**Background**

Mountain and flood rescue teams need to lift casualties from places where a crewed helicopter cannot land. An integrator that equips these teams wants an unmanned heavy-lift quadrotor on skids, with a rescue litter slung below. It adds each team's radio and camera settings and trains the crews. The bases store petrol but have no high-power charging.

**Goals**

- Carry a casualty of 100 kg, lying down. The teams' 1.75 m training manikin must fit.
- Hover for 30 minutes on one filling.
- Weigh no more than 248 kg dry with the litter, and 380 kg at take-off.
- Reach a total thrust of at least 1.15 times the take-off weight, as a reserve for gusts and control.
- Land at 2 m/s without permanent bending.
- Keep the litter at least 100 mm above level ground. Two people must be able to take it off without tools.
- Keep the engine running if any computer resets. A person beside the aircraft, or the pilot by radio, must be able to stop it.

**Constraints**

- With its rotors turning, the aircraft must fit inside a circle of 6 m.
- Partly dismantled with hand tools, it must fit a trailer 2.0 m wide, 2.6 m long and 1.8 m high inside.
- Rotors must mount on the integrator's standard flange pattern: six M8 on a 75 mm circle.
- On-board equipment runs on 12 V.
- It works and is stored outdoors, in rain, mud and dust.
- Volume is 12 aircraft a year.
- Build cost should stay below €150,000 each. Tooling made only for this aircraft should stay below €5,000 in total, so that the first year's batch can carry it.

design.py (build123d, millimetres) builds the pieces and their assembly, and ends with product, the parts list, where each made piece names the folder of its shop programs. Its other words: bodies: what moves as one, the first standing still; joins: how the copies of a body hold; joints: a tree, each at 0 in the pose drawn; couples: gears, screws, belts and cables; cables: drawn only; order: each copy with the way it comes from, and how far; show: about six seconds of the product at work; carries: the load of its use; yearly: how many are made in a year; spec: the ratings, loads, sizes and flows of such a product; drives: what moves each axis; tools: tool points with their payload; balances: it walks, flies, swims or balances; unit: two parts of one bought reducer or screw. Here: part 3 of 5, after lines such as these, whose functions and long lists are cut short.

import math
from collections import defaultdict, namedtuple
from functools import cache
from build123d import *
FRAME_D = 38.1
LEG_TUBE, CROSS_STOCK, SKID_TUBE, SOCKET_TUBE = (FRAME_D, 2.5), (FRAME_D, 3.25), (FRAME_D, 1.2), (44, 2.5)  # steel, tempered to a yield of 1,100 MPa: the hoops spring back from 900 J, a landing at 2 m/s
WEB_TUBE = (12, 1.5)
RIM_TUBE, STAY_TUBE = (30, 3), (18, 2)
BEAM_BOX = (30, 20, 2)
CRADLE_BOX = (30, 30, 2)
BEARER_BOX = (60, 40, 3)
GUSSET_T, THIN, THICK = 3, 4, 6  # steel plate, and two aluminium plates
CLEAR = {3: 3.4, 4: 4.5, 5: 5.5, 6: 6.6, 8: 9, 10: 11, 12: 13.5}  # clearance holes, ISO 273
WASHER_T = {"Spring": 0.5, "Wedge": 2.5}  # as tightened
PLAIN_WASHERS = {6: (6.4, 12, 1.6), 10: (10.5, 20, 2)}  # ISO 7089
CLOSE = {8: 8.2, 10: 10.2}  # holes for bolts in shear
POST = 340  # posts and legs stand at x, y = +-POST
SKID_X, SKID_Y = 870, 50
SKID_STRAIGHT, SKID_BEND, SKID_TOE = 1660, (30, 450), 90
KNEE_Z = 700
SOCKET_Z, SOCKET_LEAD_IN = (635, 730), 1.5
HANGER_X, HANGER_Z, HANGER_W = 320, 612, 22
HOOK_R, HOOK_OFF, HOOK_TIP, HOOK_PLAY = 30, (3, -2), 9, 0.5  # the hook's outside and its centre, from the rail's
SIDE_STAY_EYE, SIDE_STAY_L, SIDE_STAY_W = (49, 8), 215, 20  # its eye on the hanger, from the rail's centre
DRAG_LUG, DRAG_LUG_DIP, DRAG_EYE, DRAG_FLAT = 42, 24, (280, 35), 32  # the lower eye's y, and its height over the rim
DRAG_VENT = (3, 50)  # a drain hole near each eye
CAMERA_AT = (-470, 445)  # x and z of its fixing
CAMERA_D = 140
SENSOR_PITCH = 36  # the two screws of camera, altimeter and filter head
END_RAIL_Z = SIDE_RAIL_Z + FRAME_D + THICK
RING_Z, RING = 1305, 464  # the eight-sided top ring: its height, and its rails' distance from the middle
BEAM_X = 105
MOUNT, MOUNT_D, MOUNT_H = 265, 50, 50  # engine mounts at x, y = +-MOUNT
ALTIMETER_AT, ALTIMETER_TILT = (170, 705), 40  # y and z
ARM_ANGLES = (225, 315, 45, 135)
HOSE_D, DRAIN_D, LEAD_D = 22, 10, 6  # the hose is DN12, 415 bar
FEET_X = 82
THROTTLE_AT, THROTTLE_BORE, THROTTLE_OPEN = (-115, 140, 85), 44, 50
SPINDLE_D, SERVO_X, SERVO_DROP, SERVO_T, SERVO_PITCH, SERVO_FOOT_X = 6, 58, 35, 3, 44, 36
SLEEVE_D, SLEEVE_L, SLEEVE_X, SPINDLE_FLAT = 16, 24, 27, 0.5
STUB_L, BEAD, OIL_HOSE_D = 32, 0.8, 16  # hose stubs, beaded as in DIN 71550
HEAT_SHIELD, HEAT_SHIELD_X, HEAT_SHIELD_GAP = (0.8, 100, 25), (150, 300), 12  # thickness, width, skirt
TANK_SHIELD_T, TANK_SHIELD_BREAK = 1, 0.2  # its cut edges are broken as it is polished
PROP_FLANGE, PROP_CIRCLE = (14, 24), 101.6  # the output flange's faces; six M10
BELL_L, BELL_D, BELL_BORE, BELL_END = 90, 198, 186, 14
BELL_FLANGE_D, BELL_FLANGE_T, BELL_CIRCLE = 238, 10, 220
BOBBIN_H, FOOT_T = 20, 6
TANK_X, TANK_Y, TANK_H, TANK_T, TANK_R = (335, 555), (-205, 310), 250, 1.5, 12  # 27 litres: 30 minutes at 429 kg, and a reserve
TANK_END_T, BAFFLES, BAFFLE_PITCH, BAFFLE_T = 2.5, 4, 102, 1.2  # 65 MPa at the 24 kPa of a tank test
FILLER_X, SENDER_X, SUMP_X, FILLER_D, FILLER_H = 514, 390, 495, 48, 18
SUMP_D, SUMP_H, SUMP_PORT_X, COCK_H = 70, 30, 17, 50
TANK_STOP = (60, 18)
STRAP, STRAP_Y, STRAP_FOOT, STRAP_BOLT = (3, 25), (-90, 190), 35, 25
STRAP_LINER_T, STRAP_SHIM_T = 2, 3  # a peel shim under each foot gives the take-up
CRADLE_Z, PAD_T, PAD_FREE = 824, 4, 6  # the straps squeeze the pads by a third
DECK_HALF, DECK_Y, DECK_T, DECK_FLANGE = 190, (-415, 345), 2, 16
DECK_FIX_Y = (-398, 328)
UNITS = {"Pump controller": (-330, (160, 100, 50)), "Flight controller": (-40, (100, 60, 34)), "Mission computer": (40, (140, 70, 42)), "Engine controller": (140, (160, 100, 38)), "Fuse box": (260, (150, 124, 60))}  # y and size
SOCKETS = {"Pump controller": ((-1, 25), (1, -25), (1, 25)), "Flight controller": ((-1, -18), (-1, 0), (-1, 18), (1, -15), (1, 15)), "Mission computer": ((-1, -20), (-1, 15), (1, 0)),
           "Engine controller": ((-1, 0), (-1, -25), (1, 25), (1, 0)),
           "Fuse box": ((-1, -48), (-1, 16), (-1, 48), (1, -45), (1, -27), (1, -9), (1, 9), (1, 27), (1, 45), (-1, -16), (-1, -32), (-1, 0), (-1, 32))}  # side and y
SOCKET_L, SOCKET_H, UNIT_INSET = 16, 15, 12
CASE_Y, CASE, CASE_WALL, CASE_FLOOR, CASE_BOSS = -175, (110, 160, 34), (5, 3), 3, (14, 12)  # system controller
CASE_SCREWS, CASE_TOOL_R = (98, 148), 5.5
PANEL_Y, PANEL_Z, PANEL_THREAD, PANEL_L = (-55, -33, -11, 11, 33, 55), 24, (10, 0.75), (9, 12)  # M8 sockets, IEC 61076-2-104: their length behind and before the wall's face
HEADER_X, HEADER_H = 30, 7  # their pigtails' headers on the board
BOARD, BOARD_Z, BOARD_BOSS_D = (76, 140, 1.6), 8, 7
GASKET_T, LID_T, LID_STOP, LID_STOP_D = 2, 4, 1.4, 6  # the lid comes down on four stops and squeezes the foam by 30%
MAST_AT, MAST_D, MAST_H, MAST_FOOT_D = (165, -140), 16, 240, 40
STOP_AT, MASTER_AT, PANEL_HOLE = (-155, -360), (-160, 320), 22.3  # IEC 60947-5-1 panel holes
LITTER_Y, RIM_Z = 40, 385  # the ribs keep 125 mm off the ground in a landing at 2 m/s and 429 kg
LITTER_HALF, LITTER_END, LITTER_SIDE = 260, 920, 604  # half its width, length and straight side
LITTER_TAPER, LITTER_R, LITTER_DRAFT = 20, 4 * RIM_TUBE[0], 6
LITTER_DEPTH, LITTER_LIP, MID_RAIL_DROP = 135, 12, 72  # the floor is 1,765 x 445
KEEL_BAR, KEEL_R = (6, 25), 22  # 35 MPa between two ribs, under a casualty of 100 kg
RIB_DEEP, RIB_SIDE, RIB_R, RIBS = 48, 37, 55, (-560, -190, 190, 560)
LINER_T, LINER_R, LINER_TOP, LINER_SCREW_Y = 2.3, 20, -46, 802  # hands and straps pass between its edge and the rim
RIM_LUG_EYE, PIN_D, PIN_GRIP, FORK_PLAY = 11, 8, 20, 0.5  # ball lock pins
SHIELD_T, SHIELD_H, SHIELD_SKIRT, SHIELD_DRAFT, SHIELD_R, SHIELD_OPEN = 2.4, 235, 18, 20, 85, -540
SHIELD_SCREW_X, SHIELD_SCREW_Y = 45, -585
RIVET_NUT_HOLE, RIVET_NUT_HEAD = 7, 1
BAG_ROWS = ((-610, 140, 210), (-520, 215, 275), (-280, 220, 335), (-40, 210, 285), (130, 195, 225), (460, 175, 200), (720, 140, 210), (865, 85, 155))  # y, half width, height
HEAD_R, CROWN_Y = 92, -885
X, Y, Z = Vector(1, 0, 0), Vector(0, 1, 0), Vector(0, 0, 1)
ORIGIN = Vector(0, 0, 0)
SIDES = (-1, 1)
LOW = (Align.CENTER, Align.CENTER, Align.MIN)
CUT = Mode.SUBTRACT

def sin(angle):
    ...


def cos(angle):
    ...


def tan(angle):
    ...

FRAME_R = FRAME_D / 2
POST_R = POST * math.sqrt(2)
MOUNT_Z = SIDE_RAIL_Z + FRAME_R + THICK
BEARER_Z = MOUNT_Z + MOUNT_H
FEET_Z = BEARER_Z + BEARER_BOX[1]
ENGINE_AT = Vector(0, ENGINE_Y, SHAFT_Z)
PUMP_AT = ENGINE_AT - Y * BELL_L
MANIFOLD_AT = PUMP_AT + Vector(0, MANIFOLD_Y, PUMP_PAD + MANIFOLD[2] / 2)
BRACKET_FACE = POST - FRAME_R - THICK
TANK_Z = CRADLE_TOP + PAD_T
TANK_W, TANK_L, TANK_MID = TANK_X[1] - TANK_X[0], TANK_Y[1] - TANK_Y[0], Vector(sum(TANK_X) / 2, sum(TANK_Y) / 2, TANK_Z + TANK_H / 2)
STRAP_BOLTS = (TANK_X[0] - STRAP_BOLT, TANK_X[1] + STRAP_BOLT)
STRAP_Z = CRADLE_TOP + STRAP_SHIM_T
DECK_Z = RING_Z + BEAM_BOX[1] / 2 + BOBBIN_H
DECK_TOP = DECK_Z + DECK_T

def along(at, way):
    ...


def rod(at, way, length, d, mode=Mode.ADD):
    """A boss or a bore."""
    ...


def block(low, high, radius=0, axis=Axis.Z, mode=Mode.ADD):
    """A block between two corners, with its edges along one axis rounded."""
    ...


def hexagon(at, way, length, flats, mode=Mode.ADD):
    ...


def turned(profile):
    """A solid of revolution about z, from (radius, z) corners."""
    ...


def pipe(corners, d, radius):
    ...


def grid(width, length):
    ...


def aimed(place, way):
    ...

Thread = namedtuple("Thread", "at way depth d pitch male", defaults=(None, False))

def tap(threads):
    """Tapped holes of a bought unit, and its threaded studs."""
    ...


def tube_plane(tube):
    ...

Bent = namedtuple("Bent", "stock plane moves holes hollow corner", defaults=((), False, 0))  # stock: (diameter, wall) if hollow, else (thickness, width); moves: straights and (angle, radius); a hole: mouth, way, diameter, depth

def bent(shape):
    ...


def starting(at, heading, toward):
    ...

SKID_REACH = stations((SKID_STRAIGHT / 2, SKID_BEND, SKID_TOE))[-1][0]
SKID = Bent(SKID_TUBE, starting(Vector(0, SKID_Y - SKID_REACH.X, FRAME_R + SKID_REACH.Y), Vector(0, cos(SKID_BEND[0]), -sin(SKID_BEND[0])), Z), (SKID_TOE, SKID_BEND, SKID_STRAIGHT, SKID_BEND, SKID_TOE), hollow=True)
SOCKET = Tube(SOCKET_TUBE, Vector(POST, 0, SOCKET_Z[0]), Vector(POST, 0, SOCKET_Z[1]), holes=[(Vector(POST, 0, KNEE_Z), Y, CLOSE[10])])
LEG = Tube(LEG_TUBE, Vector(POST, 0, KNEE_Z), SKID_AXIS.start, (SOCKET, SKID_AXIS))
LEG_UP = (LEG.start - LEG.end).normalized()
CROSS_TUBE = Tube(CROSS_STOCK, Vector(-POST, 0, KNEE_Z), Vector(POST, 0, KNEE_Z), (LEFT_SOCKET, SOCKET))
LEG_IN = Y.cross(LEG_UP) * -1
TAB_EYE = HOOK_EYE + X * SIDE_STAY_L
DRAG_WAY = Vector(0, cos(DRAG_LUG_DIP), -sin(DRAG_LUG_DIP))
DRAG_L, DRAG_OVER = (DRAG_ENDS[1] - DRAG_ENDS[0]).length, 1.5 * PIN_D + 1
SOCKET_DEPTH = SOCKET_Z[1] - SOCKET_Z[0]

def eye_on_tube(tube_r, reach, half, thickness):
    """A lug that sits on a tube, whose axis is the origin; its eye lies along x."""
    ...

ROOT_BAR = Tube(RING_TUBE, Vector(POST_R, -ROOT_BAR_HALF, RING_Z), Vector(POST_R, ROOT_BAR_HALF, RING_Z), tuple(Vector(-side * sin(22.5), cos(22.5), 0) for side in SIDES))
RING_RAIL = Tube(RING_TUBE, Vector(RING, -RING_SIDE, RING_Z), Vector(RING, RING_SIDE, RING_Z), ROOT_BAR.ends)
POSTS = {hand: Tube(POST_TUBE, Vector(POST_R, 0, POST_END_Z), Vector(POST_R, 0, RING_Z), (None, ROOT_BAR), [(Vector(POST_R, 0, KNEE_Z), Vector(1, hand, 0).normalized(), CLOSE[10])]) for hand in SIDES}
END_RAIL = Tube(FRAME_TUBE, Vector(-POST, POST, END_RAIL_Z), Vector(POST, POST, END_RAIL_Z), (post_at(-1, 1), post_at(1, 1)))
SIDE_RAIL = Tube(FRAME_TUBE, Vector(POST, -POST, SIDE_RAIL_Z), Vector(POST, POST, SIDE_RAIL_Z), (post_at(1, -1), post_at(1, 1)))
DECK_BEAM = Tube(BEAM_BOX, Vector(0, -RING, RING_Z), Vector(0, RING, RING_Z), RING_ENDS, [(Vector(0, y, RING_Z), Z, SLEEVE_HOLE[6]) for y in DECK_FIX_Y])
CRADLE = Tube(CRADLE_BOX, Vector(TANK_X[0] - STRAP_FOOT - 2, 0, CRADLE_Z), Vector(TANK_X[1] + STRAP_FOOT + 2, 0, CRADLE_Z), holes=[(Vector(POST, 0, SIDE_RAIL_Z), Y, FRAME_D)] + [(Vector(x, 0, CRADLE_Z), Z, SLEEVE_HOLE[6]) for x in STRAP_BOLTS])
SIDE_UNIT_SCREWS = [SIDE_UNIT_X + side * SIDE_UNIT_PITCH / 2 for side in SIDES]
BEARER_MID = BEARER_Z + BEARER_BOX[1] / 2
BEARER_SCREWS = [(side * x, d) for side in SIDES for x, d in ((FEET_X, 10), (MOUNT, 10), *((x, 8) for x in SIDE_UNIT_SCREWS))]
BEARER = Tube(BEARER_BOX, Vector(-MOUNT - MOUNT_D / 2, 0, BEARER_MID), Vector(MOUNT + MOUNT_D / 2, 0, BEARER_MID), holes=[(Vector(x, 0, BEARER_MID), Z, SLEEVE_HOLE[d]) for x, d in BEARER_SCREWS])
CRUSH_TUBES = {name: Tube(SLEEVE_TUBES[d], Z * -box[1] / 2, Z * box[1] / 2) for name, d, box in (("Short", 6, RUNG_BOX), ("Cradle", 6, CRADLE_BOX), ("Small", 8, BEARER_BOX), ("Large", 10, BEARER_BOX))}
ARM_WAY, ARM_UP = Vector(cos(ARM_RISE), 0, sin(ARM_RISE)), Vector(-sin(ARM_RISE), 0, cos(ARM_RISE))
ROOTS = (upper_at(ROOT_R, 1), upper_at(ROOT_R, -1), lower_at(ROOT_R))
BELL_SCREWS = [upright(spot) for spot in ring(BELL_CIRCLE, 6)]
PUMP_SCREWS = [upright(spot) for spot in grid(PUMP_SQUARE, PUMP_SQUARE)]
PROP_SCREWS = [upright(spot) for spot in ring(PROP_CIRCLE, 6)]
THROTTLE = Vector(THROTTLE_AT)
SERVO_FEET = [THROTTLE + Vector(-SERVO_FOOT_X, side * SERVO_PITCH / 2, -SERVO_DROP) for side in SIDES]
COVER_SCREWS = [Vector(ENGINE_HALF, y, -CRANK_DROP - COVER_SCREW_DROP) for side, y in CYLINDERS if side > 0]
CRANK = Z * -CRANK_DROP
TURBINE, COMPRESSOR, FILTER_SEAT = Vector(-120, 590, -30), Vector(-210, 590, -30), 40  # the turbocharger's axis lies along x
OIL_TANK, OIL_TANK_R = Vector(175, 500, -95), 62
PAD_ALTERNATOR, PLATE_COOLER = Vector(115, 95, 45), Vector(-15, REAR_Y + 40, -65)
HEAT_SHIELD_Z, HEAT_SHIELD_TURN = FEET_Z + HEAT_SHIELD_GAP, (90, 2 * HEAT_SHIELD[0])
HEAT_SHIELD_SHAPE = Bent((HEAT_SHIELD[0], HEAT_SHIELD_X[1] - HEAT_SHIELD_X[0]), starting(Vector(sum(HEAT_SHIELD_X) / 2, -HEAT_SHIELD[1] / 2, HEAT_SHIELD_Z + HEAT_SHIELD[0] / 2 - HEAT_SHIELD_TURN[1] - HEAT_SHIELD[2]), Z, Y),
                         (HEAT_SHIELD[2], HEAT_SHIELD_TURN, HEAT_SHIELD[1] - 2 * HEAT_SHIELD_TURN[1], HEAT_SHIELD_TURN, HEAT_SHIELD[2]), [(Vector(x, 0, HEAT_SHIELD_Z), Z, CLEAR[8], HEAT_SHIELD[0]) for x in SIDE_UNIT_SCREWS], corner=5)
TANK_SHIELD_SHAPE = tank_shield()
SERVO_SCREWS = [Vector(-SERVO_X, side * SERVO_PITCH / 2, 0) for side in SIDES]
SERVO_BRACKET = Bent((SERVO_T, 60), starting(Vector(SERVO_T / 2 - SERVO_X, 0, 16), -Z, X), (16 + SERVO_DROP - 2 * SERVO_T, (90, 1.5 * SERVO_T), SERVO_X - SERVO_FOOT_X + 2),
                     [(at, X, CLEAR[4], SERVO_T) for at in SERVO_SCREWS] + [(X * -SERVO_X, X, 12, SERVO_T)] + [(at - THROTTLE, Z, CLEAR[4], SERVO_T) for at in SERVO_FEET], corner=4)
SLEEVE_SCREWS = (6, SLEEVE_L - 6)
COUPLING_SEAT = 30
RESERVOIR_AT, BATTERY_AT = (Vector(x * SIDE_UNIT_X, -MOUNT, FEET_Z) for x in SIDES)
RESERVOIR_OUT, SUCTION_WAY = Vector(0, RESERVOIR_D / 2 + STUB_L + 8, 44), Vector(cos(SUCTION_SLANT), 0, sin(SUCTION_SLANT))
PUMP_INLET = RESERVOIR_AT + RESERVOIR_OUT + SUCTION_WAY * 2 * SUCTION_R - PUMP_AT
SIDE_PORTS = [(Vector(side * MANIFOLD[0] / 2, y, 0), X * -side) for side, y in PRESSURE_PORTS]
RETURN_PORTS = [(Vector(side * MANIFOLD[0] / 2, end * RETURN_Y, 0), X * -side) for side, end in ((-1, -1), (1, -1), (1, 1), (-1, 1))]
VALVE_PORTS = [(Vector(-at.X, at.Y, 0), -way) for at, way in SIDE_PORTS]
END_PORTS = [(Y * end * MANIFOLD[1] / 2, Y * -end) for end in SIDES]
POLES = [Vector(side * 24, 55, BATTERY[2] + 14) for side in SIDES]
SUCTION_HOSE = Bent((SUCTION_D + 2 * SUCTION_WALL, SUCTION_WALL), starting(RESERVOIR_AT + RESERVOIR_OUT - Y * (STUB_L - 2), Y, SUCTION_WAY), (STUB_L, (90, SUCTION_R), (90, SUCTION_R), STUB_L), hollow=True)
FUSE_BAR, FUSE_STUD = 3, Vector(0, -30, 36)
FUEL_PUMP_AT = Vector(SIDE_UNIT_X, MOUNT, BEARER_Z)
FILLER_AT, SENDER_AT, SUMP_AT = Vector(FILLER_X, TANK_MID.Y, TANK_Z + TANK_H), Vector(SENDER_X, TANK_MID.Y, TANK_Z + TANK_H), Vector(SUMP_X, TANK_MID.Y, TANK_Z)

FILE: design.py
def tank_half(side):
    turn, straight = (90, TANK_R - TANK_T / 2), TANK_W / 2 - TANK_R
    ports = [(SENDER_AT, -Z, FILLER_D - 6, TANK_T)] if side < 0 else [(FILLER_AT, -Z, FILLER_D - 6, TANK_T), (SUMP_AT, Z, SUMP_D - 8, TANK_T)]
    return Bent((TANK_T, TANK_L - 2 * TANK_END_T), starting(Vector(TANK_MID.X, TANK_MID.Y, TANK_Z + TANK_T / 2), X * side, Z), (straight, turn, TANK_H - 2 * TANK_R, turn, straight), ports)


def tank_strap():
    thick, foot = STRAP[0], (90, 6)
    corner, leg = (-90, TANK_R + STRAP_LINER_T + thick / 2), TANK_Z + TANK_H - TANK_R - STRAP_Z - foot[1] - thick / 2
    toe = STRAP_FOOT - STRAP_LINER_T - foot[1] - thick / 2
    return Bent(STRAP, starting(Vector(TANK_X[0] - STRAP_FOOT, 0, STRAP_Z + thick / 2), X, Z), (toe, foot, leg, corner, TANK_W - 2 * TANK_R, corner, leg, foot, toe), [(Vector(x, 0, STRAP_Z), Z, CLEAR[6], thick) for x in STRAP_BOLTS])


def strap_liner():
    corner, leg = (90, TANK_R + STRAP_LINER_T / 2), TANK_H - 2 * TANK_R
    return Bent((STRAP_LINER_T, STRAP[1]), starting(Vector(TANK_X[0] - STRAP_LINER_T / 2, 0, TANK_Z + TANK_R), Z, X), (leg, corner, TANK_W - 2 * TANK_R, corner, leg))


TANK_HALVES = {side: tank_half(side) for side in SIDES}
TANK_STRAP, STRAP_LINER = tank_strap(), strap_liner()
NECK_THREADS = [Thread(Z * FILLER_H, -Z, FILLER_H - 4, 42, 2)]
FILLER_CAP_THREADS = [Thread(ORIGIN, -Z, FILLER_H - 6, 42, 2, True)]


def make_inner_tank_half():
    return bent(TANK_HALVES[-1])


def make_outer_tank_half():
    return bent(TANK_HALVES[1])


def make_tank_end():
    with BuildPart() as end:
        with BuildSketch():
            RectangleRounded(TANK_W, TANK_H, TANK_R)
        extrude(amount=TANK_END_T)
    return end.part


def make_tank_baffle():
    """Ties the flat sides together; fuel and air pass at its corners. It is seam welded to the inner half, and melted through from outside to the outer."""
    width, height = TANK_W - 2 * TANK_T, TANK_H - 2 * TANK_T
    with BuildPart() as baffle:
        with BuildSketch() as outline:
            Rectangle(width, height)
            chamfer(outline.vertices(), 20)
            with Locations((0, 20)):
                Circle(60, mode=CUT)
        extrude(amount=BAFFLE_T)
    return baffle.part


def make_tank_stop():
    """Stands on edge under the floor, against a cradle's side."""
    with BuildPart() as stop:
        with BuildSketch():
            Polygon((0, 0), (TANK_STOP[0], 0), (TANK_STOP[0], 4), (12, TANK_STOP[1]), (0, TANK_STOP[1]), align=None)
        extrude(amount=THIN)
    return stop.part


def make_tank_strap():
    return bent(TANK_STRAP)


def make_tank_pad():
    with BuildPart() as pad:
        with BuildSketch():
            RectangleRounded(TANK_W - 2 * TANK_R, CRADLE_BOX[0] - 2 * CRADLE_BOX[2], 3)
        extrude(amount=PAD_FREE)
    return pad.part

def make_filler_neck():
    with BuildPart() as neck:
        add(turned([(19, 0), (FILLER_D / 2 + 3, 0), (FILLER_D / 2 + 3, 2), (FILLER_D / 2 + 1, 2), (FILLER_D / 2 + 1, FILLER_H), (19, FILLER_H)]))
        tap(NECK_THREADS)
    return neck.part


def make_filler_cap():
    with BuildPart() as cap:
        rod(ORIGIN, Z, 12, FILLER_D + 12)
        block((-26, -5, 12), (26, 5, 24), 4)
        tap(FILLER_CAP_THREADS)
    return cap.part


SUMP_THREADS = [Thread(Vector(side * SUMP_PORT_X, 0, -SUMP_H), Z, 10, 12, 1.5) for side in SIDES]
VALVE_THREADS = [Thread(ORIGIN, Z, 8, 12, 1.5, True)]
COCK_TAIL, SENDER_PLUG = Vector(-30, 0, -COCK_H), Vector(-32, 0, 8)


def make_tank_outlet():
    """A sump under the middle bay. The engine draws from its standpipe; water settles below that, at the drain."""
    with BuildPart() as sump:
        add(turned([(0, -SUMP_H), (SUMP_D / 2 - 3, -SUMP_H), (SUMP_D / 2, 3 - SUMP_H), (SUMP_D / 2, 0), (SUMP_D / 2 - 4, 0), (SUMP_D / 2 - 4, 10 - SUMP_H), (0, 10 - SUMP_H)]))
        rod(SUMP_THREADS[0].at, Z, SUMP_H - 6, 15)
        rod(SUMP_THREADS[0].at, Z, SUMP_H, 9, CUT)
        tap(SUMP_THREADS)
    return sump.part


def make_fuel_cock():
    """Drawn open and as one piece."""
    with BuildPart() as cock:
        tap(VALVE_THREADS)
        hexagon(ORIGIN, -Z, 34, 17)
        way = [Z * 8, Z * -COCK_H, COCK_TAIL]
        add(pipe([Z * -30, *way[1:]], DRAIN_D, 10))
        rod((0, 0, -20), -Y, 14, 8)
        block((-4, -14, -6), (4, -17, -34), 3, Axis.Y)
        add(pipe(way, 7, 10), mode=CUT)
    return cock.part


def make_drain_valve():
    with BuildPart() as valve:
        tap(VALVE_THREADS)
        hexagon(ORIGIN, -Z, 7, 15)
        rod(ORIGIN, -Z, 18, 7)
    return valve.part


def make_level_sender():
    with BuildPart() as sender:
        hexagon(ORIGIN, Z, 16, FILLER_D - 2)
        tap(FILLER_CAP_THREADS)
        rod(ORIGIN, -Z, TANK_H + FILLER_H - 10, 24)
        rod(SENDER_PLUG, X, 12, 12)
    return sender.part


# ================================================================ avionics
def unit_screws(name):
    return grid(UNITS[name][1][0] - 2 * UNIT_INSET, UNITS[name][1][1] - 2 * UNIT_INSET)


def unit_threads(name):
    return [Thread(at, Z, 10, 4) for at in unit_screws(name)]


def unit_socket(name, k):
    side, y = SOCKETS[name][k]
    return Vector(side * (UNITS[name][1][0] / 2 + SOCKET_L), y, SOCKET_H)


def deck_holes():
    holes = [(Vector(side * BEAM_X, y), CLEAR[6]) for side in SIDES for y in DECK_FIX_Y]
    holes += [(at + Y * UNITS[name][0], CLEAR[4]) for name in UNITS for at in unit_screws(name)] + [(at + Y * CASE_Y, CLEAR[4]) for at in grid(*CASE_SCREWS)]
    holes += [(Vector(MAST_AT), CLEAR[8]), (Vector(STOP_AT), PANEL_HOLE), (Vector(MASTER_AT), PANEL_HOLE)]
    holes += [(Y * y, 50 if name == "Mission computer" else 70) for name, (y, _) in UNITS.items() if name != "Flight controller"] + [(Y * CASE_Y, 70)]  # lightening
    return [(at + Z * DECK_Z, Z, d, DECK_T) for at, d in holes]


DECK_TURN = (90, 1.5 * DECK_T)
DECK = Bent((DECK_T, DECK_Y[1] - DECK_Y[0]), starting(Vector(DECK_T / 2 - DECK_HALF, sum(DECK_Y) / 2, DECK_TOP - DECK_FLANGE), Z, X),
            (DECK_FLANGE - 2 * DECK_T, DECK_TURN, 2 * DECK_HALF - 4 * DECK_T, DECK_TURN, DECK_FLANGE - 2 * DECK_T), deck_holes(), corner=5)


def make_deck():
    return bent(DECK)


def sealed_unit(name):
    """A bought controller: a sealed case with a lid, keyed round sockets at its sides and four tapped holes below."""
    width, length, height = UNITS[name][1]
    with BuildPart() as unit:
        block((-width / 2, -length / 2, 0), (width / 2, length / 2, height), 6)
        chamfer(unit.edges().group_by(Axis.Z)[-1], 2)
        with Locations(Z * height):
            with GridLocations(14, 0, int(width / 14) - 1, 1):
                Box(7, length - 20, 6, mode=CUT)
        for k, (side, _) in enumerate(SOCKETS[name]):
            rod(unit_socket(name, k), X * -side, SOCKET_L, 14)
        if name == "Mission computer":  # radio aerial
            rod((width / 2 - 7, 0, height - 2), Z, 45, 8)
        tap(unit_threads(name))
    return unit.part


def case_room():
    """The system controller's pocket, between its four corner bosses."""
    with BuildSketch() as room:
        Rectangle(CASE[0] - 2 * CASE_WALL[0], CASE[1] - 2 * CASE_WALL[1])
        with Locations(*grid(*CASE[:2])):
            RectangleRounded(2 * CASE_BOSS[0], 2 * CASE_BOSS[1], 2, mode=CUT)
        fillet([corner for corner in room.vertices() if abs(abs(corner.X) - CASE[0] / 2 + CASE_WALL[0]) < 0.01 or abs(abs(corner.Y) - CASE[1] / 2 + CASE_WALL[1]) < 0.01], CASE_TOOL_R)
    return room.sketch


BOARD_SCREWS = [Vector(side * HEADER_X, (a + b) / 2) for side in SIDES for a, b in zip(PANEL_Y[::2], PANEL_Y[1::2])]  # one between each pair of headers
CASE_TAPS = [Thread(at + Z * (CASE[2] + LID_STOP), -Z, 7, 3) for at in grid(*CASE_SCREWS)] + [Thread(at, Z, 9, 4) for at in grid(*CASE_SCREWS)] + [Thread(at + Z * BOARD_Z, -Z, 5.4, 3) for at in BOARD_SCREWS]
CASE_PANEL = [Thread(Vector(side * CASE[0] / 2, y, PANEL_Z), X * -side, CASE_WALL[0], *PANEL_THREAD) for side in SIDES for y in PANEL_Y]


def make_controller_case():
    with BuildPart() as case:
        block((-CASE[0] / 2, -CASE[1] / 2, 0), (CASE[0] / 2, CASE[1] / 2, CASE[2]), 6)
        with BuildSketch(Plane.XY.offset(CASE_FLOOR)):
            add(case_room())
        extrude(amount=CASE[2], mode=CUT)
        for at in BOARD_SCREWS:
            rod(at + Z * CASE_FLOOR, Z, BOARD_Z - CASE_FLOOR, BOARD_BOSS_D)
        for at in grid(*CASE_SCREWS):
            rod(at + Z * CASE[2], Z, LID_STOP, LID_STOP_D)
        tap(CASE_TAPS + CASE_PANEL)
    return case.part


def case_cover(thickness, open_middle):
    with BuildPart() as cover:
        with BuildSketch():
            RectangleRounded(*CASE[:2], 6)
            if open_middle:
                add(case_room(), mode=CUT)
            with Locations(*grid(*CASE_SCREWS)):
                Circle((LID_STOP_D + 0.4 if open_middle else CLEAR[3]) / 2, mode=CUT)
        extrude(amount=thickness)
    return cover.part


def make_controller_gasket():
    return case_cover(GASKET_T, True)


def make_controller_lid():
    return case_cover(LID_T, False)


def make_controller_board():
    with BuildPart() as board:
        with BuildSketch():
            Rectangle(*BOARD[:2])
            with Locations(*BOARD_SCREWS):
                Circle(1.6, mode=CUT)
        extrude(amount=BOARD[2])
    return board.part


MAST_TAP = 20
ANTENNA_THREADS = [Thread(ORIGIN, -Z, 12, 8, None, True)]
SWITCH_THREADS = [Thread(ORIGIN, -Z, 13, 22, 1.5, True)]
PANEL_NUT_THREADS = [Thread(ORIGIN, Z, 6, 22, 1.5)]
SWITCH_DEEP, MASTER_STUDS = 36, 10
SENSOR_THREADS = [Thread(X * side * SENSOR_PITCH / 2, Z, 15, 6) for side in SIDES]
CAMERA_PLUG, ALTIMETER_PLUG = Vector(0, 32, CAMERA_D / 2 + 5), Vector(0, 50, 24)


def make_mast():
    with BuildPart() as mast:
        Cylinder(MAST_D / 2, MAST_H, align=LOW)
        rod(ORIGIN, Z, MAST_TAP, 8, CUT)
        rod(Z * MAST_H, -Z, MAST_TAP, 8, CUT)
    return mast.part


def make_mast_foot():
    """One above and one below the deck spread the mast's load."""
    with BuildPart() as foot:
        with BuildSketch():
            Circle(MAST_FOOT_D / 2)
            Circle(CLEAR[8] / 2, mode=CUT)
        extrude(amount=THIN)
    return foot.part


def make_antenna():
    with BuildPart() as antenna:
        add(turned([(0, 0), (30, 0), (30, 7), (22, 14), (0, 16)]))
        tap(ANTENNA_THREADS)
    return antenna.part


def panel_switch(head):
    """Body, contacts and knob are drawn as one piece."""
    with BuildPart() as switch:
        add(head)
        tap(SWITCH_THREADS)
        block((-8, -7, -13), (8, 7, -SWITCH_DEEP))
    return switch.part


def make_stop_button():
    return panel_switch(turned([(0, 0), (15, 0), (15, 11), (9, 11), (9, 20), (20, 20), (20, 28), (14, 36), (0, 39)]))


def make_master_switch():
    with BuildPart() as knob:
        rod(ORIGIN, Z, 14, 34)
        block((-22, -5, 14), (22, 5, 34), 4)
        for side in SIDES:  # terminals
            rod((0, side * MASTER_STUDS, 8 - SWITCH_DEEP), Y * -side, MASTER_STUDS, 6)
    return panel_switch(knob.part)


def make_panel_nut():
    with BuildPart() as nut:
        hexagon(ORIGIN, Z, 6, 27)
        tap(PANEL_NUT_THREADS)
    return nut.part


def make_camera():
    """A gimbal ball under its head; z points away from the plate, y up."""
    out = CAMERA_PLUG.Z
    with BuildPart() as camera:
        block((-30, -14, 0), (30, 14, out), 5)
        rod((0, 20, out), -Y, 60, 96)
        with Locations((0, -85, out)):
            Sphere(CAMERA_D / 2)
        rod((0, -100, out), (0, -0.4, 1), CAMERA_D / 2 - 4, 50)
        rod(CAMERA_PLUG, -Y, 14, 14)
        tap(SENSOR_THREADS)
    return camera.part


def make_altimeter():
    with BuildPart() as altimeter:
        block((-52, -38, 0), (52, 38, 48), 6)
        rod(ALTIMETER_PLUG, -Y, 14, 14)
        tap(SENSOR_THREADS)
    return altimeter.part


# ================================================================ litter: a welded basket, a formed liner and a formed head shield
SHOULDER_Y = LITTER_SIDE + LITTER_R * tan(LITTER_TAPER / 2)
NOSE_X = LITTER_HALF - (LITTER_END - SHOULDER_Y) * tan(LITTER_TAPER)
NOSE_TURN = 90 - LITTER_TAPER


def liner_inset(z, out=0):
    """How far inside the rim's centre line the liner's outside lies at height z, or a face that far outside it."""
    return (RIM_TUBE[0] / 2 + KEEL_BAR[0] - out) / cos(LITTER_DRAFT) - z * tan(LITTER_DRAFT)


def litter_rail(stock, inset, z, holes=()):
    """Half of a rail: from the middle of one side, round the head, to the middle of the other."""
    slant = (LITTER_END - SHOULDER_Y) / cos(LITTER_TAPER) - LITTER_R * (tan(LITTER_TAPER / 2) + tan(NOSE_TURN / 2))
    half = (LITTER_SIDE, (LITTER_TAPER, LITTER_R - inset), slant, (NOSE_TURN, LITTER_R - inset))
    return Bent(stock, starting(Vector(inset - LITTER_HALF, 0, z), -Y, X), (*half, 2 * (NOSE_X - LITTER_R * tan(NOSE_TURN / 2)), *half[::-1]), holes, True)


def keel_path(holes):
    turn, thick = (90 - LITTER_DRAFT, KEEL_R), KEEL_BAR[0]
    tangent, low = KEEL_R * tan(turn[0] / 2), -LITTER_DEPTH - thick / 2
    side = (LITTER_LIP - low) / cos(LITTER_DRAFT) - tangent
    top = Y * (liner_inset(LITTER_LIP, thick / 2) - LITTER_END) + Z * LITTER_LIP
    return Bent(KEEL_BAR, starting(top, Y * sin(LITTER_DRAFT) - Z * cos(LITTER_DRAFT), Y), (side, turn, 2 * (LITTER_END - liner_inset(low, thick / 2) - tangent), turn, side), holes)


SHIELD_NORMALS = [(Vector(side * LITTER_HALF, SHIELD_SCREW_Y, 0), X * side) for side in SIDES] + [(Vector(side * SHIELD_SCREW_X, -LITTER_END, 0), -Y) for side in SIDES]
SHIELD_SCREWS = [(at + (normal := out * cos(SHIELD_DRAFT) + Z * sin(SHIELD_DRAFT)) * RIM_TUBE[0] / 2, normal) for at, out in SHIELD_NORMALS]
LINER_SCREWS = [Vector(0, end * LINER_SCREW_Y, -LITTER_DEPTH) for end in SIDES]
MID_RAIL_INSET = liner_inset(-MID_RAIL_DROP, KEEL_BAR[0] + WEB_TUBE[0] / 2)
TOP_RAIL = litter_rail(RIM_TUBE, 0, 0, [(at, -normal, RIVET_NUT_HOLE, 2 * RIM_TUBE[1]) for at, normal in SHIELD_SCREWS])
MID_RAIL = litter_rail(WEB_TUBE, MID_RAIL_INSET, -MID_RAIL_DROP)
KEEL = keel_path([(at, -Z, CLEAR[6], KEEL_BAR[0]) for at in LINER_SCREWS])
KEEPER_DROP = HOOK_R - HOOK_OFF[1] + HOOK_PLAY + PIN_D / 2


def make_top_rail():
    return bent(TOP_RAIL)


def make_mid_rail():
    return bent(MID_RAIL)


def make_litter_rib():
    """Stands on edge, notched for the top rails and the keel, and pierced for the mid rails; the origin is midway between the top rails."""
    top, floor = -8, -LITTER_DEPTH
    half = [(LITTER_HALF - liner_inset(z, out), z) for z, out in ((floor, 0), (top, 0), (top, RIB_SIDE), (floor - RIB_DEEP, RIB_SIDE))]
    with BuildPart() as rib:
        with BuildSketch() as outline:
            Polygon(*half[::-1], *((-x, z) for x, z in half), align=None)
            fillet(outline.vertices().group_by(Axis.Y)[0], RIB_R)
            fillet([corner for corner in outline.vertices() if abs(corner.Y - floor) < 0.01], LINER_R - 2)
            with GridLocations(2 * LITTER_HALF, 0, 2, 1):
                Circle(RIM_TUBE[0] / 2, mode=CUT)
            with Locations(*((side * (LITTER_HALF - MID_RAIL_INSET), -MID_RAIL_DROP) for side in SIDES)):
                Circle(WEB_TUBE[0] / 2 + 0.2, mode=CUT)
            with Locations((0, floor)):
                Rectangle(KEEL_BAR[1] + 0.6, 2 * KEEL_BAR[0], mode=CUT)
        extrude(amount=THIN)
    return rib.part


def make_litter_keel():
    return bent(KEEL)


def make_rim_lug():
    """Hangs under the rail, one on each side of a hook; a pin through both shuts the hook in."""
    return eye_on_tube(RIM_TUBE[0] / 2, KEEPER_DROP, RIM_LUG_EYE + 1, THICK)


def make_rim_fin():
    """Stands on the rail, one on each side of a drag stay's end; the origin is the eye."""
    foot = math.sqrt((RIM_TUBE[0] / 2) ** 2 - (STAY_TUBE[1] + FORK_PLAY) ** 2) - DRAG_EYE[1]
    with BuildPart() as fin:
        with BuildSketch():
            Polygon((-30, foot), (30, foot), (30, foot + 4), (RIM_LUG_EYE * cos(45), RIM_LUG_EYE * sin(45)), (-RIM_LUG_EYE * cos(45), RIM_LUG_EYE * sin(45)), (-30, foot + 4), align=None)
            Circle(RIM_LUG_EYE)
            Circle(CLOSE[8] / 2, mode=CUT)
        extrude(amount=THICK)
    return fin.part


def make_hanger():
    """Ends in a hook that opens inward and takes the top rail, whose centre is the origin."""
    seat, top, back = RIM_TUBE[0] / 2 + HOOK_PLAY, Vector(HANGER_X - LITTER_HALF, HANGER_Z - RIM_Z), HOOK_OFF[0] + HOOK_R
    with BuildPart() as hanger:
        with BuildSketch():
            with Locations(HOOK_OFF):
                Circle(HOOK_R)
            Polygon((seat, HOOK_OFF[1]), (back, -12), (SIDE_STAY_EYE[0] + 4, SIDE_STAY_EYE[1] - 9), (SIDE_STAY_EYE[0] + 4, SIDE_STAY_EYE[1] + 9), (back + 14, 60), top + X * HANGER_W / 2, top - X * HANGER_W / 2, (seat, 30), align=None)
            with Locations(top, SIDE_STAY_EYE):
                Circle(HANGER_W / 2 + 1)
                Circle(CLOSE[8] / 2, mode=CUT)
            Polygon((-seat, HOOK_PLAY), (seat, HOOK_PLAY), (seat, back), (-back, back), (-back, HOOK_TIP), (-seat - 3, HOOK_TIP), (-seat, HOOK_TIP - 4), align=None, mode=CUT)
            with Locations((0, HOOK_PLAY)):
                Circle(seat, mode=CUT)
        extrude(amount=THICK)
    return hanger.part


def make_side_stay():
    """From a right-hand hook to its leg. The left-hand hooks swing, so that the legs are free to spread."""
    with BuildPart() as stay:
        with BuildSketch():
            SlotCenterToCenter(SIDE_STAY_L, SIDE_STAY_W)
            with GridLocations(SIDE_STAY_L, 0, 2, 1):
                Circle(CLOSE[8] / 2, mode=CUT)
        extrude(amount=THICK)
    return stay.part


def make_drag_stay():
    """A tube with flattened ends, along x from its upper eye. It buckles at 5.4 kN; 4 g fore or aft on the loaded litter gives it 2.5."""
    (d, wall), ends = STAY_TUBE, (-DRAG_OVER, DRAG_L + DRAG_OVER)
    wide, taper = math.pi * (d - wall) / 2 + wall, 1.2 * d
    with BuildPart() as stay:
        rod(X * (ends[0] + DRAG_FLAT + taper), X, ends[1] - ends[0] - 2 * (DRAG_FLAT + taper), d)
        for x, way in zip(ends, (1, -1)):
            with BuildSketch(Plane.YZ.offset(x)):
                SlotOverall(wide, 2 * wall)
            extrude(amount=DRAG_FLAT * way)
            for inset, mode in ((0, Mode.ADD), (wall, CUT)):
                with BuildSketch(Plane.YZ.offset(x + way * DRAG_FLAT)):
                    SlotOverall(wide - 2 * inset, max(2 * (wall - inset), 0.1))
                with BuildSketch(Plane.YZ.offset(x + way * (DRAG_FLAT + taper))):
                    Circle(d / 2 - inset)
                loft(mode=mode)
        rod(X * (ends[0] + DRAG_FLAT + taper), X, ends[1] - ends[0] - 2 * (DRAG_FLAT + taper), d - 2 * wall, CUT)
        for x in (0, DRAG_L):
            rod((x, 0, -wall), Z, 2 * wall, CLOSE[8], CUT)
        for x in (DRAG_VENT[1], DRAG_L - DRAG_VENT[1]):
            rod((x, -d / 2, 0), Y, d, DRAG_VENT[0], CUT)
    return stay.part


def head_corners(inset):
    shoulder, nose = (LITTER_HALF - inset, inset * tan(LITTER_TAPER / 2) - SHOULDER_Y), (NOSE_X - inset * tan(NOSE_TURN / 2), inset - LITTER_END)
    return [(-shoulder[0], shoulder[1]), (-nose[0], nose[1]), nose, shoulder]


def tub(wall, top):
    """The liner's outside, or the room that lies a wall inside it."""
    inset = liner_inset(top, -wall)
    with BuildPart() as solid:
        with BuildSketch(Plane(origin=Z * top, x_dir=X, z_dir=-Z)) as plan:
            Polygon(*head_corners(inset), *((-x, -y) for x, y in head_corners(inset)), align=None)
            fillet(plan.vertices(), LITTER_R - inset)
        extrude(amount=top + LITTER_DEPTH - wall, taper=LITTER_DRAFT)
        fillet(solid.faces().sort_by(Axis.Z)[0].edges(), LINER_R - wall)
    return solid.part


def make_litter_liner():
    with BuildPart() as liner:
        add(tub(0, LINER_TOP))
        add(tub(LINER_T, LINER_TOP + 1), mode=CUT)
        for at in LINER_SCREWS:
            rod(at - Z, Z, LINER_T + 2, CLEAR[6], CUT)
    return liner.part


def dome(wall, bottom):
    """The room under the head shield, or its outside a wall further out; it runs on past the open end."""
    inset = bottom * tan(SHIELD_DRAFT) - (RIM_TUBE[0] / 2 + RIVET_NUT_HEAD + wall) / cos(SHIELD_DRAFT)
    with BuildPart() as solid:
        with BuildSketch(Plane.XY.offset(bottom)):
            Polygon(*head_corners(inset), (LITTER_HALF - inset, SHIELD_OPEN + 200), (inset - LITTER_HALF, SHIELD_OPEN + 200), align=None)
        extrude(amount=SHIELD_H + wall - bottom, taper=SHIELD_DRAFT)
        fillet([edge for edge in solid.edges() if edge.bounding_box().size.Z > 1], LITTER_R - 10 + wall)
        fillet(solid.faces().sort_by(Axis.Z)[-1].edges(), SHIELD_R + wall)
    return solid.part


def make_head_shield():
    with BuildPart() as shield:
        add(dome(SHIELD_T, -SHIELD_SKIRT))
        add(dome(0, -SHIELD_SKIRT - 1), mode=CUT)
        split(bisect_by=Plane(origin=Y * SHIELD_OPEN, z_dir=-Y))
        for at, normal in SHIELD_SCREWS:
            rod(at, normal, SHIELD_T + 2 * RIVET_NUT_HEAD, CLEAR[5], CUT)
    return shield.part


def make_casualty_bag():
    """An adult training manikin, zipped in; z = 0 is the liner's floor."""
    with BuildPart() as bag:
        for y, half, height in BAG_ROWS:
            with BuildSketch(Plane.XZ.offset(-y)):
                with Locations((0, height / 2)):
                    RectangleRounded(2 * half, height, 0.9 * min(half, height / 2))
        loft()
    return bag.part


def make_manikin_head():
    with BuildPart() as head:
        rod((0, BAG_ROWS[0][0], 140), -Y, BAG_ROWS[0][0] - CROWN_Y - HEAD_R, 100)
        with Locations((0, CROWN_Y + HEAD_R, 180)):
            Sphere(HEAD_R)
    return head.part


def make_head_blocks():
    start = BAG_ROWS[0][0] - 8
    with BuildPart() as blocks:
        block((-145, start, 0), (145, start - 200, 255))
        block((-HEAD_R - 3, start, 85), (HEAD_R + 3, start - 200, 255), mode=CUT)
        fillet(blocks.edges().filter_by(Axis.Y).group_by(Axis.Z)[0], 48)
        fillet(blocks.edges().filter_by(Axis.Y).group_by(Axis.Z)[-1], 24)
    return blocks.part


# ================================================================ standard parts
HEADS = {3: (5.5, 2.5), 4: (7, 3), 6: (10, 5), 8: (13, 6), 10: (16, 8), 12: (18, 10)}  # ISO 4762: head and key
NUTS = {6: (10, 5.2, 7), 8: (13, 6.8, 9.2), 10: (16, 8.4, 11.4)}  # ISO 7040: flats, hexagon's height, whole height
FITTED_GRIPS, FITTED_THREAD = {"Socket bolt": SOCKET_TUBE[0], "Root bolt": FRAME_D + 2 * THICK}, 16  # M10, plain through all that they pass; a washer takes the thread's run-out
FITTED_LENGTHS = {name: round(grip) + FITTED_THREAD for name, grip in FITTED_GRIPS.items()}
ENGINE_MOUNT_THREADS = [Thread(ORIGIN, Z, 10, 10), Thread(Z * MOUNT_H, -Z, 10, 10)]
DECK_BOBBIN_THREADS = [Thread(ORIGIN, Z, 6, 6), Thread(Z * BOBBIN_H, -Z, 6, 6)]
COOLER_BOBBIN_THREADS = [Thread(ORIGIN, -Z, 18, 6, None, True), Thread(Z * BOBBIN_H, -Z, 6, 6)]


def cap_screw(d, length):
    head, key = HEADS[d]
    with BuildPart() as screw:
        add(turned([(0, -length), (0.42 * d, -length), (d / 2, 0.08 * d - length), (d / 2, 0), (head / 2, 0), (head / 2, 0.9 * d), (head / 2 - 0.1 * d, d), (0, d)]))
        hexagon(Z * d, -Z, 0.55 * d, key, CUT)
    return screw.part


def lock_nut(d):
    flats, body, height = NUTS[d]
    with BuildPart() as nut:
        hexagon(ORIGIN, Z, body, flats)
        rod(ORIGIN, Z, height, 0.9 * flats)
        rod(ORIGIN, Z, height, d, CUT)
    return nut.part


def washer(bore, outside, thickness):
    return turned([(bore / 2, 0), (outside / 2, 0), (outside / 2, thickness), (bore / 2, thickness)])


def make_button_screw():
    return turned([(0, -16), (3, -16), (3, 0), (5.25, 0), (5.25, 0.5), (4.7, 1.3), (2.2, 3.3), (0, 3.3)])


RIVET_NUT_THREADS = [Thread(Z * -6.5, -Z, 5.5, 5)]
THUMB_THREADS = [Thread(ORIGIN, -Z, 16, 5, None, True)]


def make_rivet_nut():
    """As set: its neck has swelled to fill the hole; the collar behind the wall is left out."""
    body = RIVET_NUT_HOLE / 2
    return turned([(2.5, -12), (body - 0.4, -12), (body, -11.6), (body, 0), (5, 0), (5, RIVET_NUT_HEAD), (2.8, RIVET_NUT_HEAD), (2.8, -6.5), (2.5, -6.5)])


def make_thumb_screw():
    with BuildPart() as screw:
        add(turned([(0, 0), (5, 0), (5, 7.5), (10, 7.5), (10, 11), (9.5, 11.5), (0, 11.5)]))
        tap(THUMB_THREADS)
    return screw.part


def make_set_screw():
    with BuildPart() as screw:
        add(turned([(0, -5), (1.5, -5), (2, -4.5), (2, 0), (0, 0)]))
        hexagon(ORIGIN, -Z, 2, 2, CUT)
    return screw.part


PANEL_SOCKETS = {3: "Panel socket", 4: "Four-pin socket", 5: "Five-pin socket", 6: "Six-pin socket"}
PANEL_SOCKET_THREADS = [Thread(ORIGIN, -Z, PANEL_L[0] - 2, *PANEL_THREAD, True)]


def make_panel_socket():
    with BuildPart() as socket:
        tap(PANEL_SOCKET_THREADS)
        rod(ORIGIN, -Z, PANEL_L[0], 7)
        hexagon(ORIGIN, Z, 3.5, 13)
        rod(ORIGIN, Z, PANEL_L[1], PANEL_THREAD[0])
    return socket.part


def make_ball_lock_pin():
    """Pin, balls, handle and button are drawn as one piece."""
    with BuildPart() as pin:
        add(turned([(0, -PIN_GRIP - 8), (PIN_D / 2 - 1.2, -PIN_GRIP - 8), (PIN_D / 2, -PIN_GRIP - 6.8), (PIN_D / 2, 0), (6, 0), (6, 2.5), (0, 2.5)]))
        block((-20, -7.5, 2.5), (20, 7.5, 17.5), 7)
        rod(Z * 17.5, Z, 4, 8)
        with Locations(*((side * 3.25, 0, -PIN_GRIP - 1.3) for side in SIDES)):
            Sphere(1.5)
    return pin.part


def rubber_mount(d, height, threads):
    """The rubber and its two bonded end plates as one piece."""
    with BuildPart() as mount:
        Cylinder(d / 2, height, align=LOW)
        tap(threads)
    return mount.part


def tube_plug(stock):
    """Keeps water out of the frame; its skirt is 0.8 over the bore."""
    outside, bore = stock[0] / 2, stock[0] / 2 - stock[1] + 0.4
    return turned([(0, 5), (outside - 2, 5), (outside, 3), (outside, 0), (bore, 0), (bore, -12), (bore - 1, -13), (bore - 2.5, -13), (bore - 2.5, 0), (0, 0)])


# ================================================================ where each copy goes, what holds it, and in which order
# Bolts have lock nuts. Screws in tapped holes go in with thread locker.
places, bodies, joins, order = defaultdict(list), defaultdict(list, frame=[]), [], []
HERE = Location()


def place(piece, where, body="frame"):
    places[piece].append(where)
    bodies[body].append(name := f"{piece}-{len(places[piece])}")
    return name


def step(steps, names, *moves):
    """Puts copies on; the moves lead from their place outward."""
    way = {"path": [list(move) for move in moves]} if len(moves) > 1 else {"from": list(moves[0].normalized()), "travel": moves[0].length} if moves else {}
    steps.append({"put": list(names), **way})


def put(steps, piece, where, *moves, weld=(), join="weld", body="frame"):
    name = place(piece, where, body)
    step(steps, [name], *moves)
    joins.extend([name, other, join] for other in weld)
    return name


def mount(steps, name, group, *moves):
    steps.append({"group": name, "steps": group})
    step(steps, ["@" + name], *moves)


def screws(steps, size, spots, way, frame=HERE, grip=None, body="frame", then=()):
    """Cap screws with their heads on the spots, looking along way; with a grip, lock nuts on the far side. Then: the further way of what goes on last."""
    out = aimed(frame, way)
    step(steps, [place(f"Screw M{size[0]}x{size[1]}", frame * along(at, way), body) for at in spots], out * (size[1] + 2), *(() if grip else then))
    if grip:
        step(steps, [place(f"Lock nut M{size[0]}", frame * along(at - way * grip, -way), body) for at in spots], out * (grip - size[1] - 2), *then)


def locked_screws(steps, washer, size, spots, way, frame=HERE, body="frame"):
    """Cap screws, each on a washer that locks it."""
    step(steps, [place(f"{washer} washer M{size[0]}", frame * along(at, way), body) for at in spots], aimed(frame, way) * 15)
    screws(steps, size, [at + way * WASHER_T[washer] for at in spots], way, frame, body=body)


def fitted_bolts(steps, piece, spots, way, frame=HERE):
    """Close-tolerance bolts, each with a washer and a lock nut."""
    out, grip = aimed(frame, way), FITTED_GRIPS[piece]
    step(steps, [place(piece, frame * along(at, way)) for at in spots], out * (FITTED_LENGTHS[piece] + 2))
    for name, below in (("Washer M10", grip), ("Lock nut M10", grip + PLAIN_WASHERS[10][2])):
        step(steps, [place(name, frame * along(at - way * below, -way)) for at in spots], out * -(FITTED_THREAD + 2))


def flat(at, x_way, y_way, thickness=0):
    """A plate with its outline's x and y along these ways, and with a thickness, its middle plane through at."""
    normal = x_way.cross(y_way)
    return Plane(origin=at - normal * thickness / 2, x_dir=x_way, z_dir=normal).location


def lying(tube, frame=HERE):
    return frame * tube_plane(tube).location


def sleeve(steps, kind, middle, box):
    """A crush tube, welded through a box section along the z of its middle."""
    put(steps, f"{kind} crush tube", lying(CRUSH_TUBES[kind], middle), aimed(middle, Z) * 50, weld=[box])


def turn(angle):
    return Rot(0, 0, angle)


CORNERS = [(x, y) for y in SIDES for x in SIDES]
ARMS = [turn(angle) for angle in ARM_ANGLES]
ARM_CORNERS = [(-1, -1), (1, -1), (1, 1), (-1, 1)]

# ---------------------------------------------------------------- undercarriage
HANGER_FACE = POST + GUSSET_T / 2
legs = {}
for y in SIDES:
    hoop, row = [], Pos(0, y * POST, 0)
    cross = put(hoop, "Cross tube", lying(CROSS_TUBE, row))
    for x in SIDES:
        side = row * turn(90 - 90 * x)
        socket = put(hoop, "Leg socket", lying(SOCKET, side), X * x * 40, weld=[cross])
        floor = put(hoop, "Socket floor", Pos(x * POST, y * POST, SOCKET_Z[0] - GUSSET_T), Z * -20, weld=[socket])
        legs[x, y] = put(hoop, "Leg", lying(LEG, side), X * x * 60, weld=[socket])
        put(hoop, "Knee gusset", flat(Vector(x * POST, y * POST, KNEE_Z), X * x, Z, GUSSET_T), Vector(-x, 0, -1) * 60, weld=[cross, socket, floor, legs[x, y]])
        for cheek in SIDES if y < 0 else ():
            put(hoop, "Drag lug", flat(Vector(x * LITTER_HALF + cheek * (STAY_TUBE[1] + GUSSET_T / 2), -POST, KNEE_Z), DRAG_WAY, X.cross(DRAG_WAY), GUSSET_T), DRAG_WAY * 30, weld=[cross])
    put(hoop, "Leg tab", flat(TAB_EYE + Y * y * (HANGER_FACE + GUSSET_T / 2), LEG_IN.cross(Y), LEG_IN, GUSSET_T), LEG_IN * 30, weld=[legs[1, y]])
    mount(order, ("near", "far")[y > 0] + " hoop", hoop, *([Y * 100] if y > 0 else []))
skids = {}
for x in SIDES:
    up = Vector(x * LEG_UP.X, 0, LEG_UP.Z)
    skids[x] = put(order, "Skid", Pos(x * SKID_X, 0, 0) * SKID.plane.location, up * -60, weld=[legs[x, y] for y in SIDES])
    for y in SIDES:
        put(order, "Foot gusset", flat(Vector(x * SKID_X, y * (POST + FRAME_R), FRAME_R) + up * FRAME_R, Y * y, up, GUSSET_T), (Y * y + up) * 30, weld=[skids[x], legs[x, y]])
put(order, "Camera plate", flat(Vector(CAMERA_AT[0], POST + FRAME_R + GUSSET_T / 2, CAMERA_AT[1]), X, Z, GUSSET_T), Y * 30, weld=[legs[-1, 1]])

# ---------------------------------------------------------------- core
core, posts, end_rails, side_rails = [], {}, {}, {}
for y in SIDES:
    gate = []
    end_rails[y] = put(gate, "End rail", lying(END_RAIL, turn(90 - 90 * y)))
    for x in SIDES:
        posts[x, y] = put(gate, ("Right post", "Left post")[x == y], lying(POSTS[x * y], ARMS[ARM_CORNERS.index((x, y))]), X * x * 50, weld=[end_rails[y]])
    mount(core, ("near", "far")[y > 0] + " posts", gate, *([Y * 60] if y > 0 else []))
    for x in SIDES:
        if y < 0:
            side_rails[x] = put(core, "Side rail", lying(SIDE_RAIL, turn(90 - 90 * x)), Y * 50)
        joins.append([side_rails[x], posts[x, y], "weld"])
bars = [put(core, "Root bar", lying(ROOT_BAR, arm), Z * 50, weld=[posts[corner]]) for arm, corner in zip(ARMS, ARM_CORNERS)]
ring_rails = [put(core, "Ring rail", lying(RING_RAIL, turn(90 * k - 90)), Z * 50, weld=[bars[k], bars[k + 1]]) for k in (0, 1)]
beams = [put(core, "Deck beam", lying(DECK_BEAM, Pos(x * BEAM_X, 0, 0)), Y * 40, weld=[ring_rails[0]]) for x in SIDES]
put(core, "Ring rail", lying(RING_RAIL, turn(90)), Y * 60, weld=[bars[2], bars[3], *beams])
put(core, "Ring rail", lying(RING_RAIL, turn(180)), Z * 50, weld=[bars[3], bars[0]])

for arm, corner, bar in zip(ARMS, ARM_CORNERS, bars):
    x, y = corner
    put(core, "Mount plate", flat(Vector(x * POST, y * POST, MOUNT_Z - THICK / 2), X * x, Y * y, THICK), Vector(-x, -y, 0) * 60, weld=[side_rails[x], end_rails[y]])
    for side in SIDES:
        cheek = Y * side * (FRAME_R + THICK / 2)
        put(core, "Lower lug", arm * flat(ROOTS[2] + cheek, X, Z, THICK), aimed(arm, X) * 40, weld=[posts[corner]])
        for root in ROOTS[:2]:
            put(core, "Upper lug", arm * flat(Vector(POST_R, root.Y, RING_Z) + cheek, ARM_WAY, ARM_UP, THICK), aimed(arm, ARM_WAY) * 40, weld=[bar])
for side in SIDES:
    middle = side * (BRACKET_FACE + THICK / 2)
    put(core, "Radiator bracket", flat(Y * middle, -X, Z, THICK), Y * -side * 20, weld=[posts[-1, side]])
    put(core, "Intercooler stay", flat(Y * middle, -X, Z, THICK), Y * -side * 20, weld=[posts[-1, side]])
    put(core, "Oil cooler bracket", flat(X * middle, -Y, Z, THICK), X * -side * 20, weld=[posts[side, -1]])
cradles = [put(core, "Tank cradle", lying(CRADLE, Pos(0, y, 0)), Z * 40, weld=[side_rails[1]]) for y in STRAP_Y]
for side, beam, cradle, cradle_y in zip(SIDES, beams, cradles, STRAP_Y):
    for y, x in zip(DECK_FIX_Y, STRAP_BOLTS):
        sleeve(core, "Short", Pos(side * BEAM_X, y, RING_Z), beam)
        sleeve(core, "Cradle", Pos(x, cradle_y, CRADLE_Z), cradle)
put(core, "Altimeter plate", flat(Vector(-POST, *ALTIMETER_AT), Y, Z, THICK), Z * -30, weld=[side_rails[-1]])

DECK_FEET = [Vector(x * BEAM_X, y, 0) for x in SIDES for y in DECK_FIX_Y]

# ---------------------------------------------------------------- power unit, built on the bench
ENGINE, PUMP, MANIFOLD_PLACE = Pos(ENGINE_AT), Pos(PUMP_AT), Pos(MANIFOLD_AT)
THROTTLE_PLACE = ENGINE * Pos(THROTTLE)
OPEN = THROTTLE_PLACE * Rot(THROTTLE_OPEN, 0, 0)
power = []
step(power, [place("Engine", ENGINE), place("Engine output shaft", ENGINE, "pump shaft"), place("Engine crankshaft", ENGINE * Pos(CRANK), "crankshaft"), place("Engine exhaust", ENGINE), place("Engine oil tank", ENGINE * Pos(OIL_TANK)),
             place("Engine air filter", ENGINE * along(COMPRESSOR - X * FILTER_SEAT, -X)), place("Engine oil cooler", ENGINE * Pos(PLATE_COOLER)), place("Engine alternator", ENGINE * Pos(PAD_ALTERNATOR)),
             place("Throttle spindle", OPEN, "throttle")])
put(power, "Throttle sleeve", OPEN * Plane(origin=X * -SLEEVE_X, x_dir=Z, z_dir=-X).location, X * -30, body="throttle")
servo = []
put(servo, "Servo bracket", THROTTLE_PLACE * SERVO_BRACKET.plane.location)
step(servo, [place("Servo case", THROTTLE_PLACE), place("Servo output", OPEN, "throttle")], X * -40)
screws(servo, (4, 10), [at + X * SERVO_T for at in SERVO_SCREWS], X, THROTTLE_PLACE)
mount(power, "throttle servo", servo, X * -25, Z * 60)
screws(power, (4, 10), [at + Z * SERVO_T for at in SERVO_FEET], Z, ENGINE)
step(power, [place("Set screw", OPEN * Pos(-SLEEVE_X - x, 0, SLEEVE_D / 2 - SPINDLE_FLAT), "throttle") for x in SLEEVE_SCREWS], aimed(OPEN, Z) * 10)
put(power, "Coupling", ENGINE * Pos(Y * -PROP_FLANGE[1]), Y * -40, body="pump shaft")
screws(power, (10, 40), [at - Y * (PROP_FLANGE[1] + COUPLING_SEAT) for at in PROP_SCREWS], -Y, ENGINE, body="pump shaft")
pump = []
step(pump, [place("Pump", PUMP), place("Pump shaft", PUMP, "pump shaft")])
put(pump, "Bell housing", ENGINE * flat(ORIGIN, X, Z), Y * 70)
screws(pump, (12, 30), [at + Y * BELL_END for at in PUMP_SCREWS], Y, PUMP)
mount(power, "pump", pump, Y * -90)
screws(power, (8, 25), [at - Y * BELL_FLANGE_T for at in BELL_SCREWS], -Y, ENGINE)
for y in SIDES:
    bearer, row = [], Pos(0, y * MOUNT, 0)
    beam = put(bearer, "Bearer", lying(BEARER, row))
    for x, d in BEARER_SCREWS:
        sleeve(bearer, ("Small", "Large")[d > 8], row * Pos(x, 0, BEARER_MID), beam)
    step(bearer, [place("Engine mount", row * Pos(x * MOUNT, 0, MOUNT_Z)) for x in SIDES], Z * -20)
    locked_screws(bearer, "Spring", (10, 50), [Vector(x * MOUNT, 0, FEET_Z) for x in SIDES], Z, row)
    if y > 0:
        put(bearer, "Fuel pump", Pos(FUEL_PUMP_AT), Z * -40)
        for x, piece, shape, length, foot in ((1, "Tank heat shield", TANK_SHIELD_SHAPE, 70, FOOT_T), (-1, "Heat shield", HEAT_SHIELD_SHAPE, 65, 0)):
            half = row * turn(90 - 90 * x)
            step(bearer, [place("Shield spacer", half * Pos(at, 0, FEET_Z)) for at in SIDE_UNIT_SCREWS], Z * 20)
            put(bearer, piece, half * shape.plane.location, Z * 40)
            screws(bearer, (8, length), [Vector(at, 0, HEAT_SHIELD_Z + shape.stock[0]) for at in SIDE_UNIT_SCREWS], Z, half, shape.stock[0] + HEAT_SHIELD_GAP + BEARER_BOX[1] + foot)
    mount(power, ("pump", "engine")[y > 0] + " bearer", bearer, Z * -40)
    locked_screws(power, "Wedge", (10, 60), [Vector(x * FEET_X, 0, BEARER_Z) for x in SIDES], -Z, row)
locked_screws(power, "Spring", (6, 12), [at + X * TANK_SHIELD_T for at in COVER_SCREWS], X, ENGINE)
put(power, "Reservoir", Pos(RESERVOIR_AT), Z * 320)
put(power, "Battery", Pos(BATTERY_AT), Z * 320)
put(power, "Battery fuse", Pos(BATTERY_AT + POLES[1]), Z * 20)
locked_screws(power, "Spring", (6, 12), [BATTERY_AT + POLES[1] + Z * FUSE_BAR], Z)
screws(power, (8, 55), [Vector(side * x, -MOUNT, BEARER_Z) for side in SIDES for x in SIDE_UNIT_SCREWS], -Z)
suction = []
hose = put(suction, "Suction hose", SUCTION_HOSE.plane.location)
for tip in (RESERVOIR_AT + RESERVOIR_OUT, PUMP_AT + PUMP_INLET):
    put(suction, "Hose clip", flat(tip - Y * STUB_L / 2, SUCTION_WAY.cross(Y), SUCTION_WAY), Y * -STUB_L, weld=[hose], join="clamp")
mount(power, "suction hose", suction, Y * STUB_L)
joins.extend([hose, unit, "clamp"] for unit in ("Reservoir-1", "Pump-1"))

# ---------------------------------------------------------------- core on its legs, power unit, manifold
mount(order, "core", core, Z * (SOCKET_DEPTH + 10))
for x, y in CORNERS:  # the knees' pivots: greased, and their lock nuts only run up snug
    fitted_bolts(order, "Socket bolt", [Vector(x * POST, y * (POST + SOCKET_TUBE[0] / 2), KNEE_Z)], Y * y)
for x, y in CORNERS:
    way = Vector(0, y * cos(SKID_BEND[0]), sin(SKID_BEND[0]))
    put(order, "Skid plug", along(Vector(x * SKID_X, SKID_Y + y * SKID_REACH.X, FRAME_R + SKID_REACH.Y), way), way * 25, weld=[skids[x]], join="press")
for at in DECK_FEET:
    put(order, "Deck bobbin", Pos(at + Z * (DECK_Z - BOBBIN_H)), Z * 30)
    screws(order, (6, 25), [at + Z * (RING_Z - BEAM_BOX[1] / 2)], -Z, then=(Z * -20, Y * at.Y))
mount(order, "power unit", power, Z * (END_RAIL_Z + FRAME_R - MOUNT_Z + 2), Y * 1000)
locked_screws(order, "Spring", (10, 16), [Vector(x * MOUNT, y * MOUNT, MOUNT_Z - THICK) for x, y in CORNERS], -Z)
RETURN_ELBOW = MANIFOLD_PLACE * Plane(origin=END_PORTS[1][0], x_dir=-X, z_dir=Y).location
valves = []
put(valves, "Manifold", MANIFOLD_PLACE)
for piece, ports in (("Relief valve", VALVE_PORTS), ("Hose end", SIDE_PORTS + RETURN_PORTS), ("Port plug", END_PORTS[:1])):
    for at, way in ports:
        put(valves, piece, MANIFOLD_PLACE * along(at, -way) * turn(30), way * -70)
put(valves, "Return elbow", RETURN_ELBOW, Y * 25)
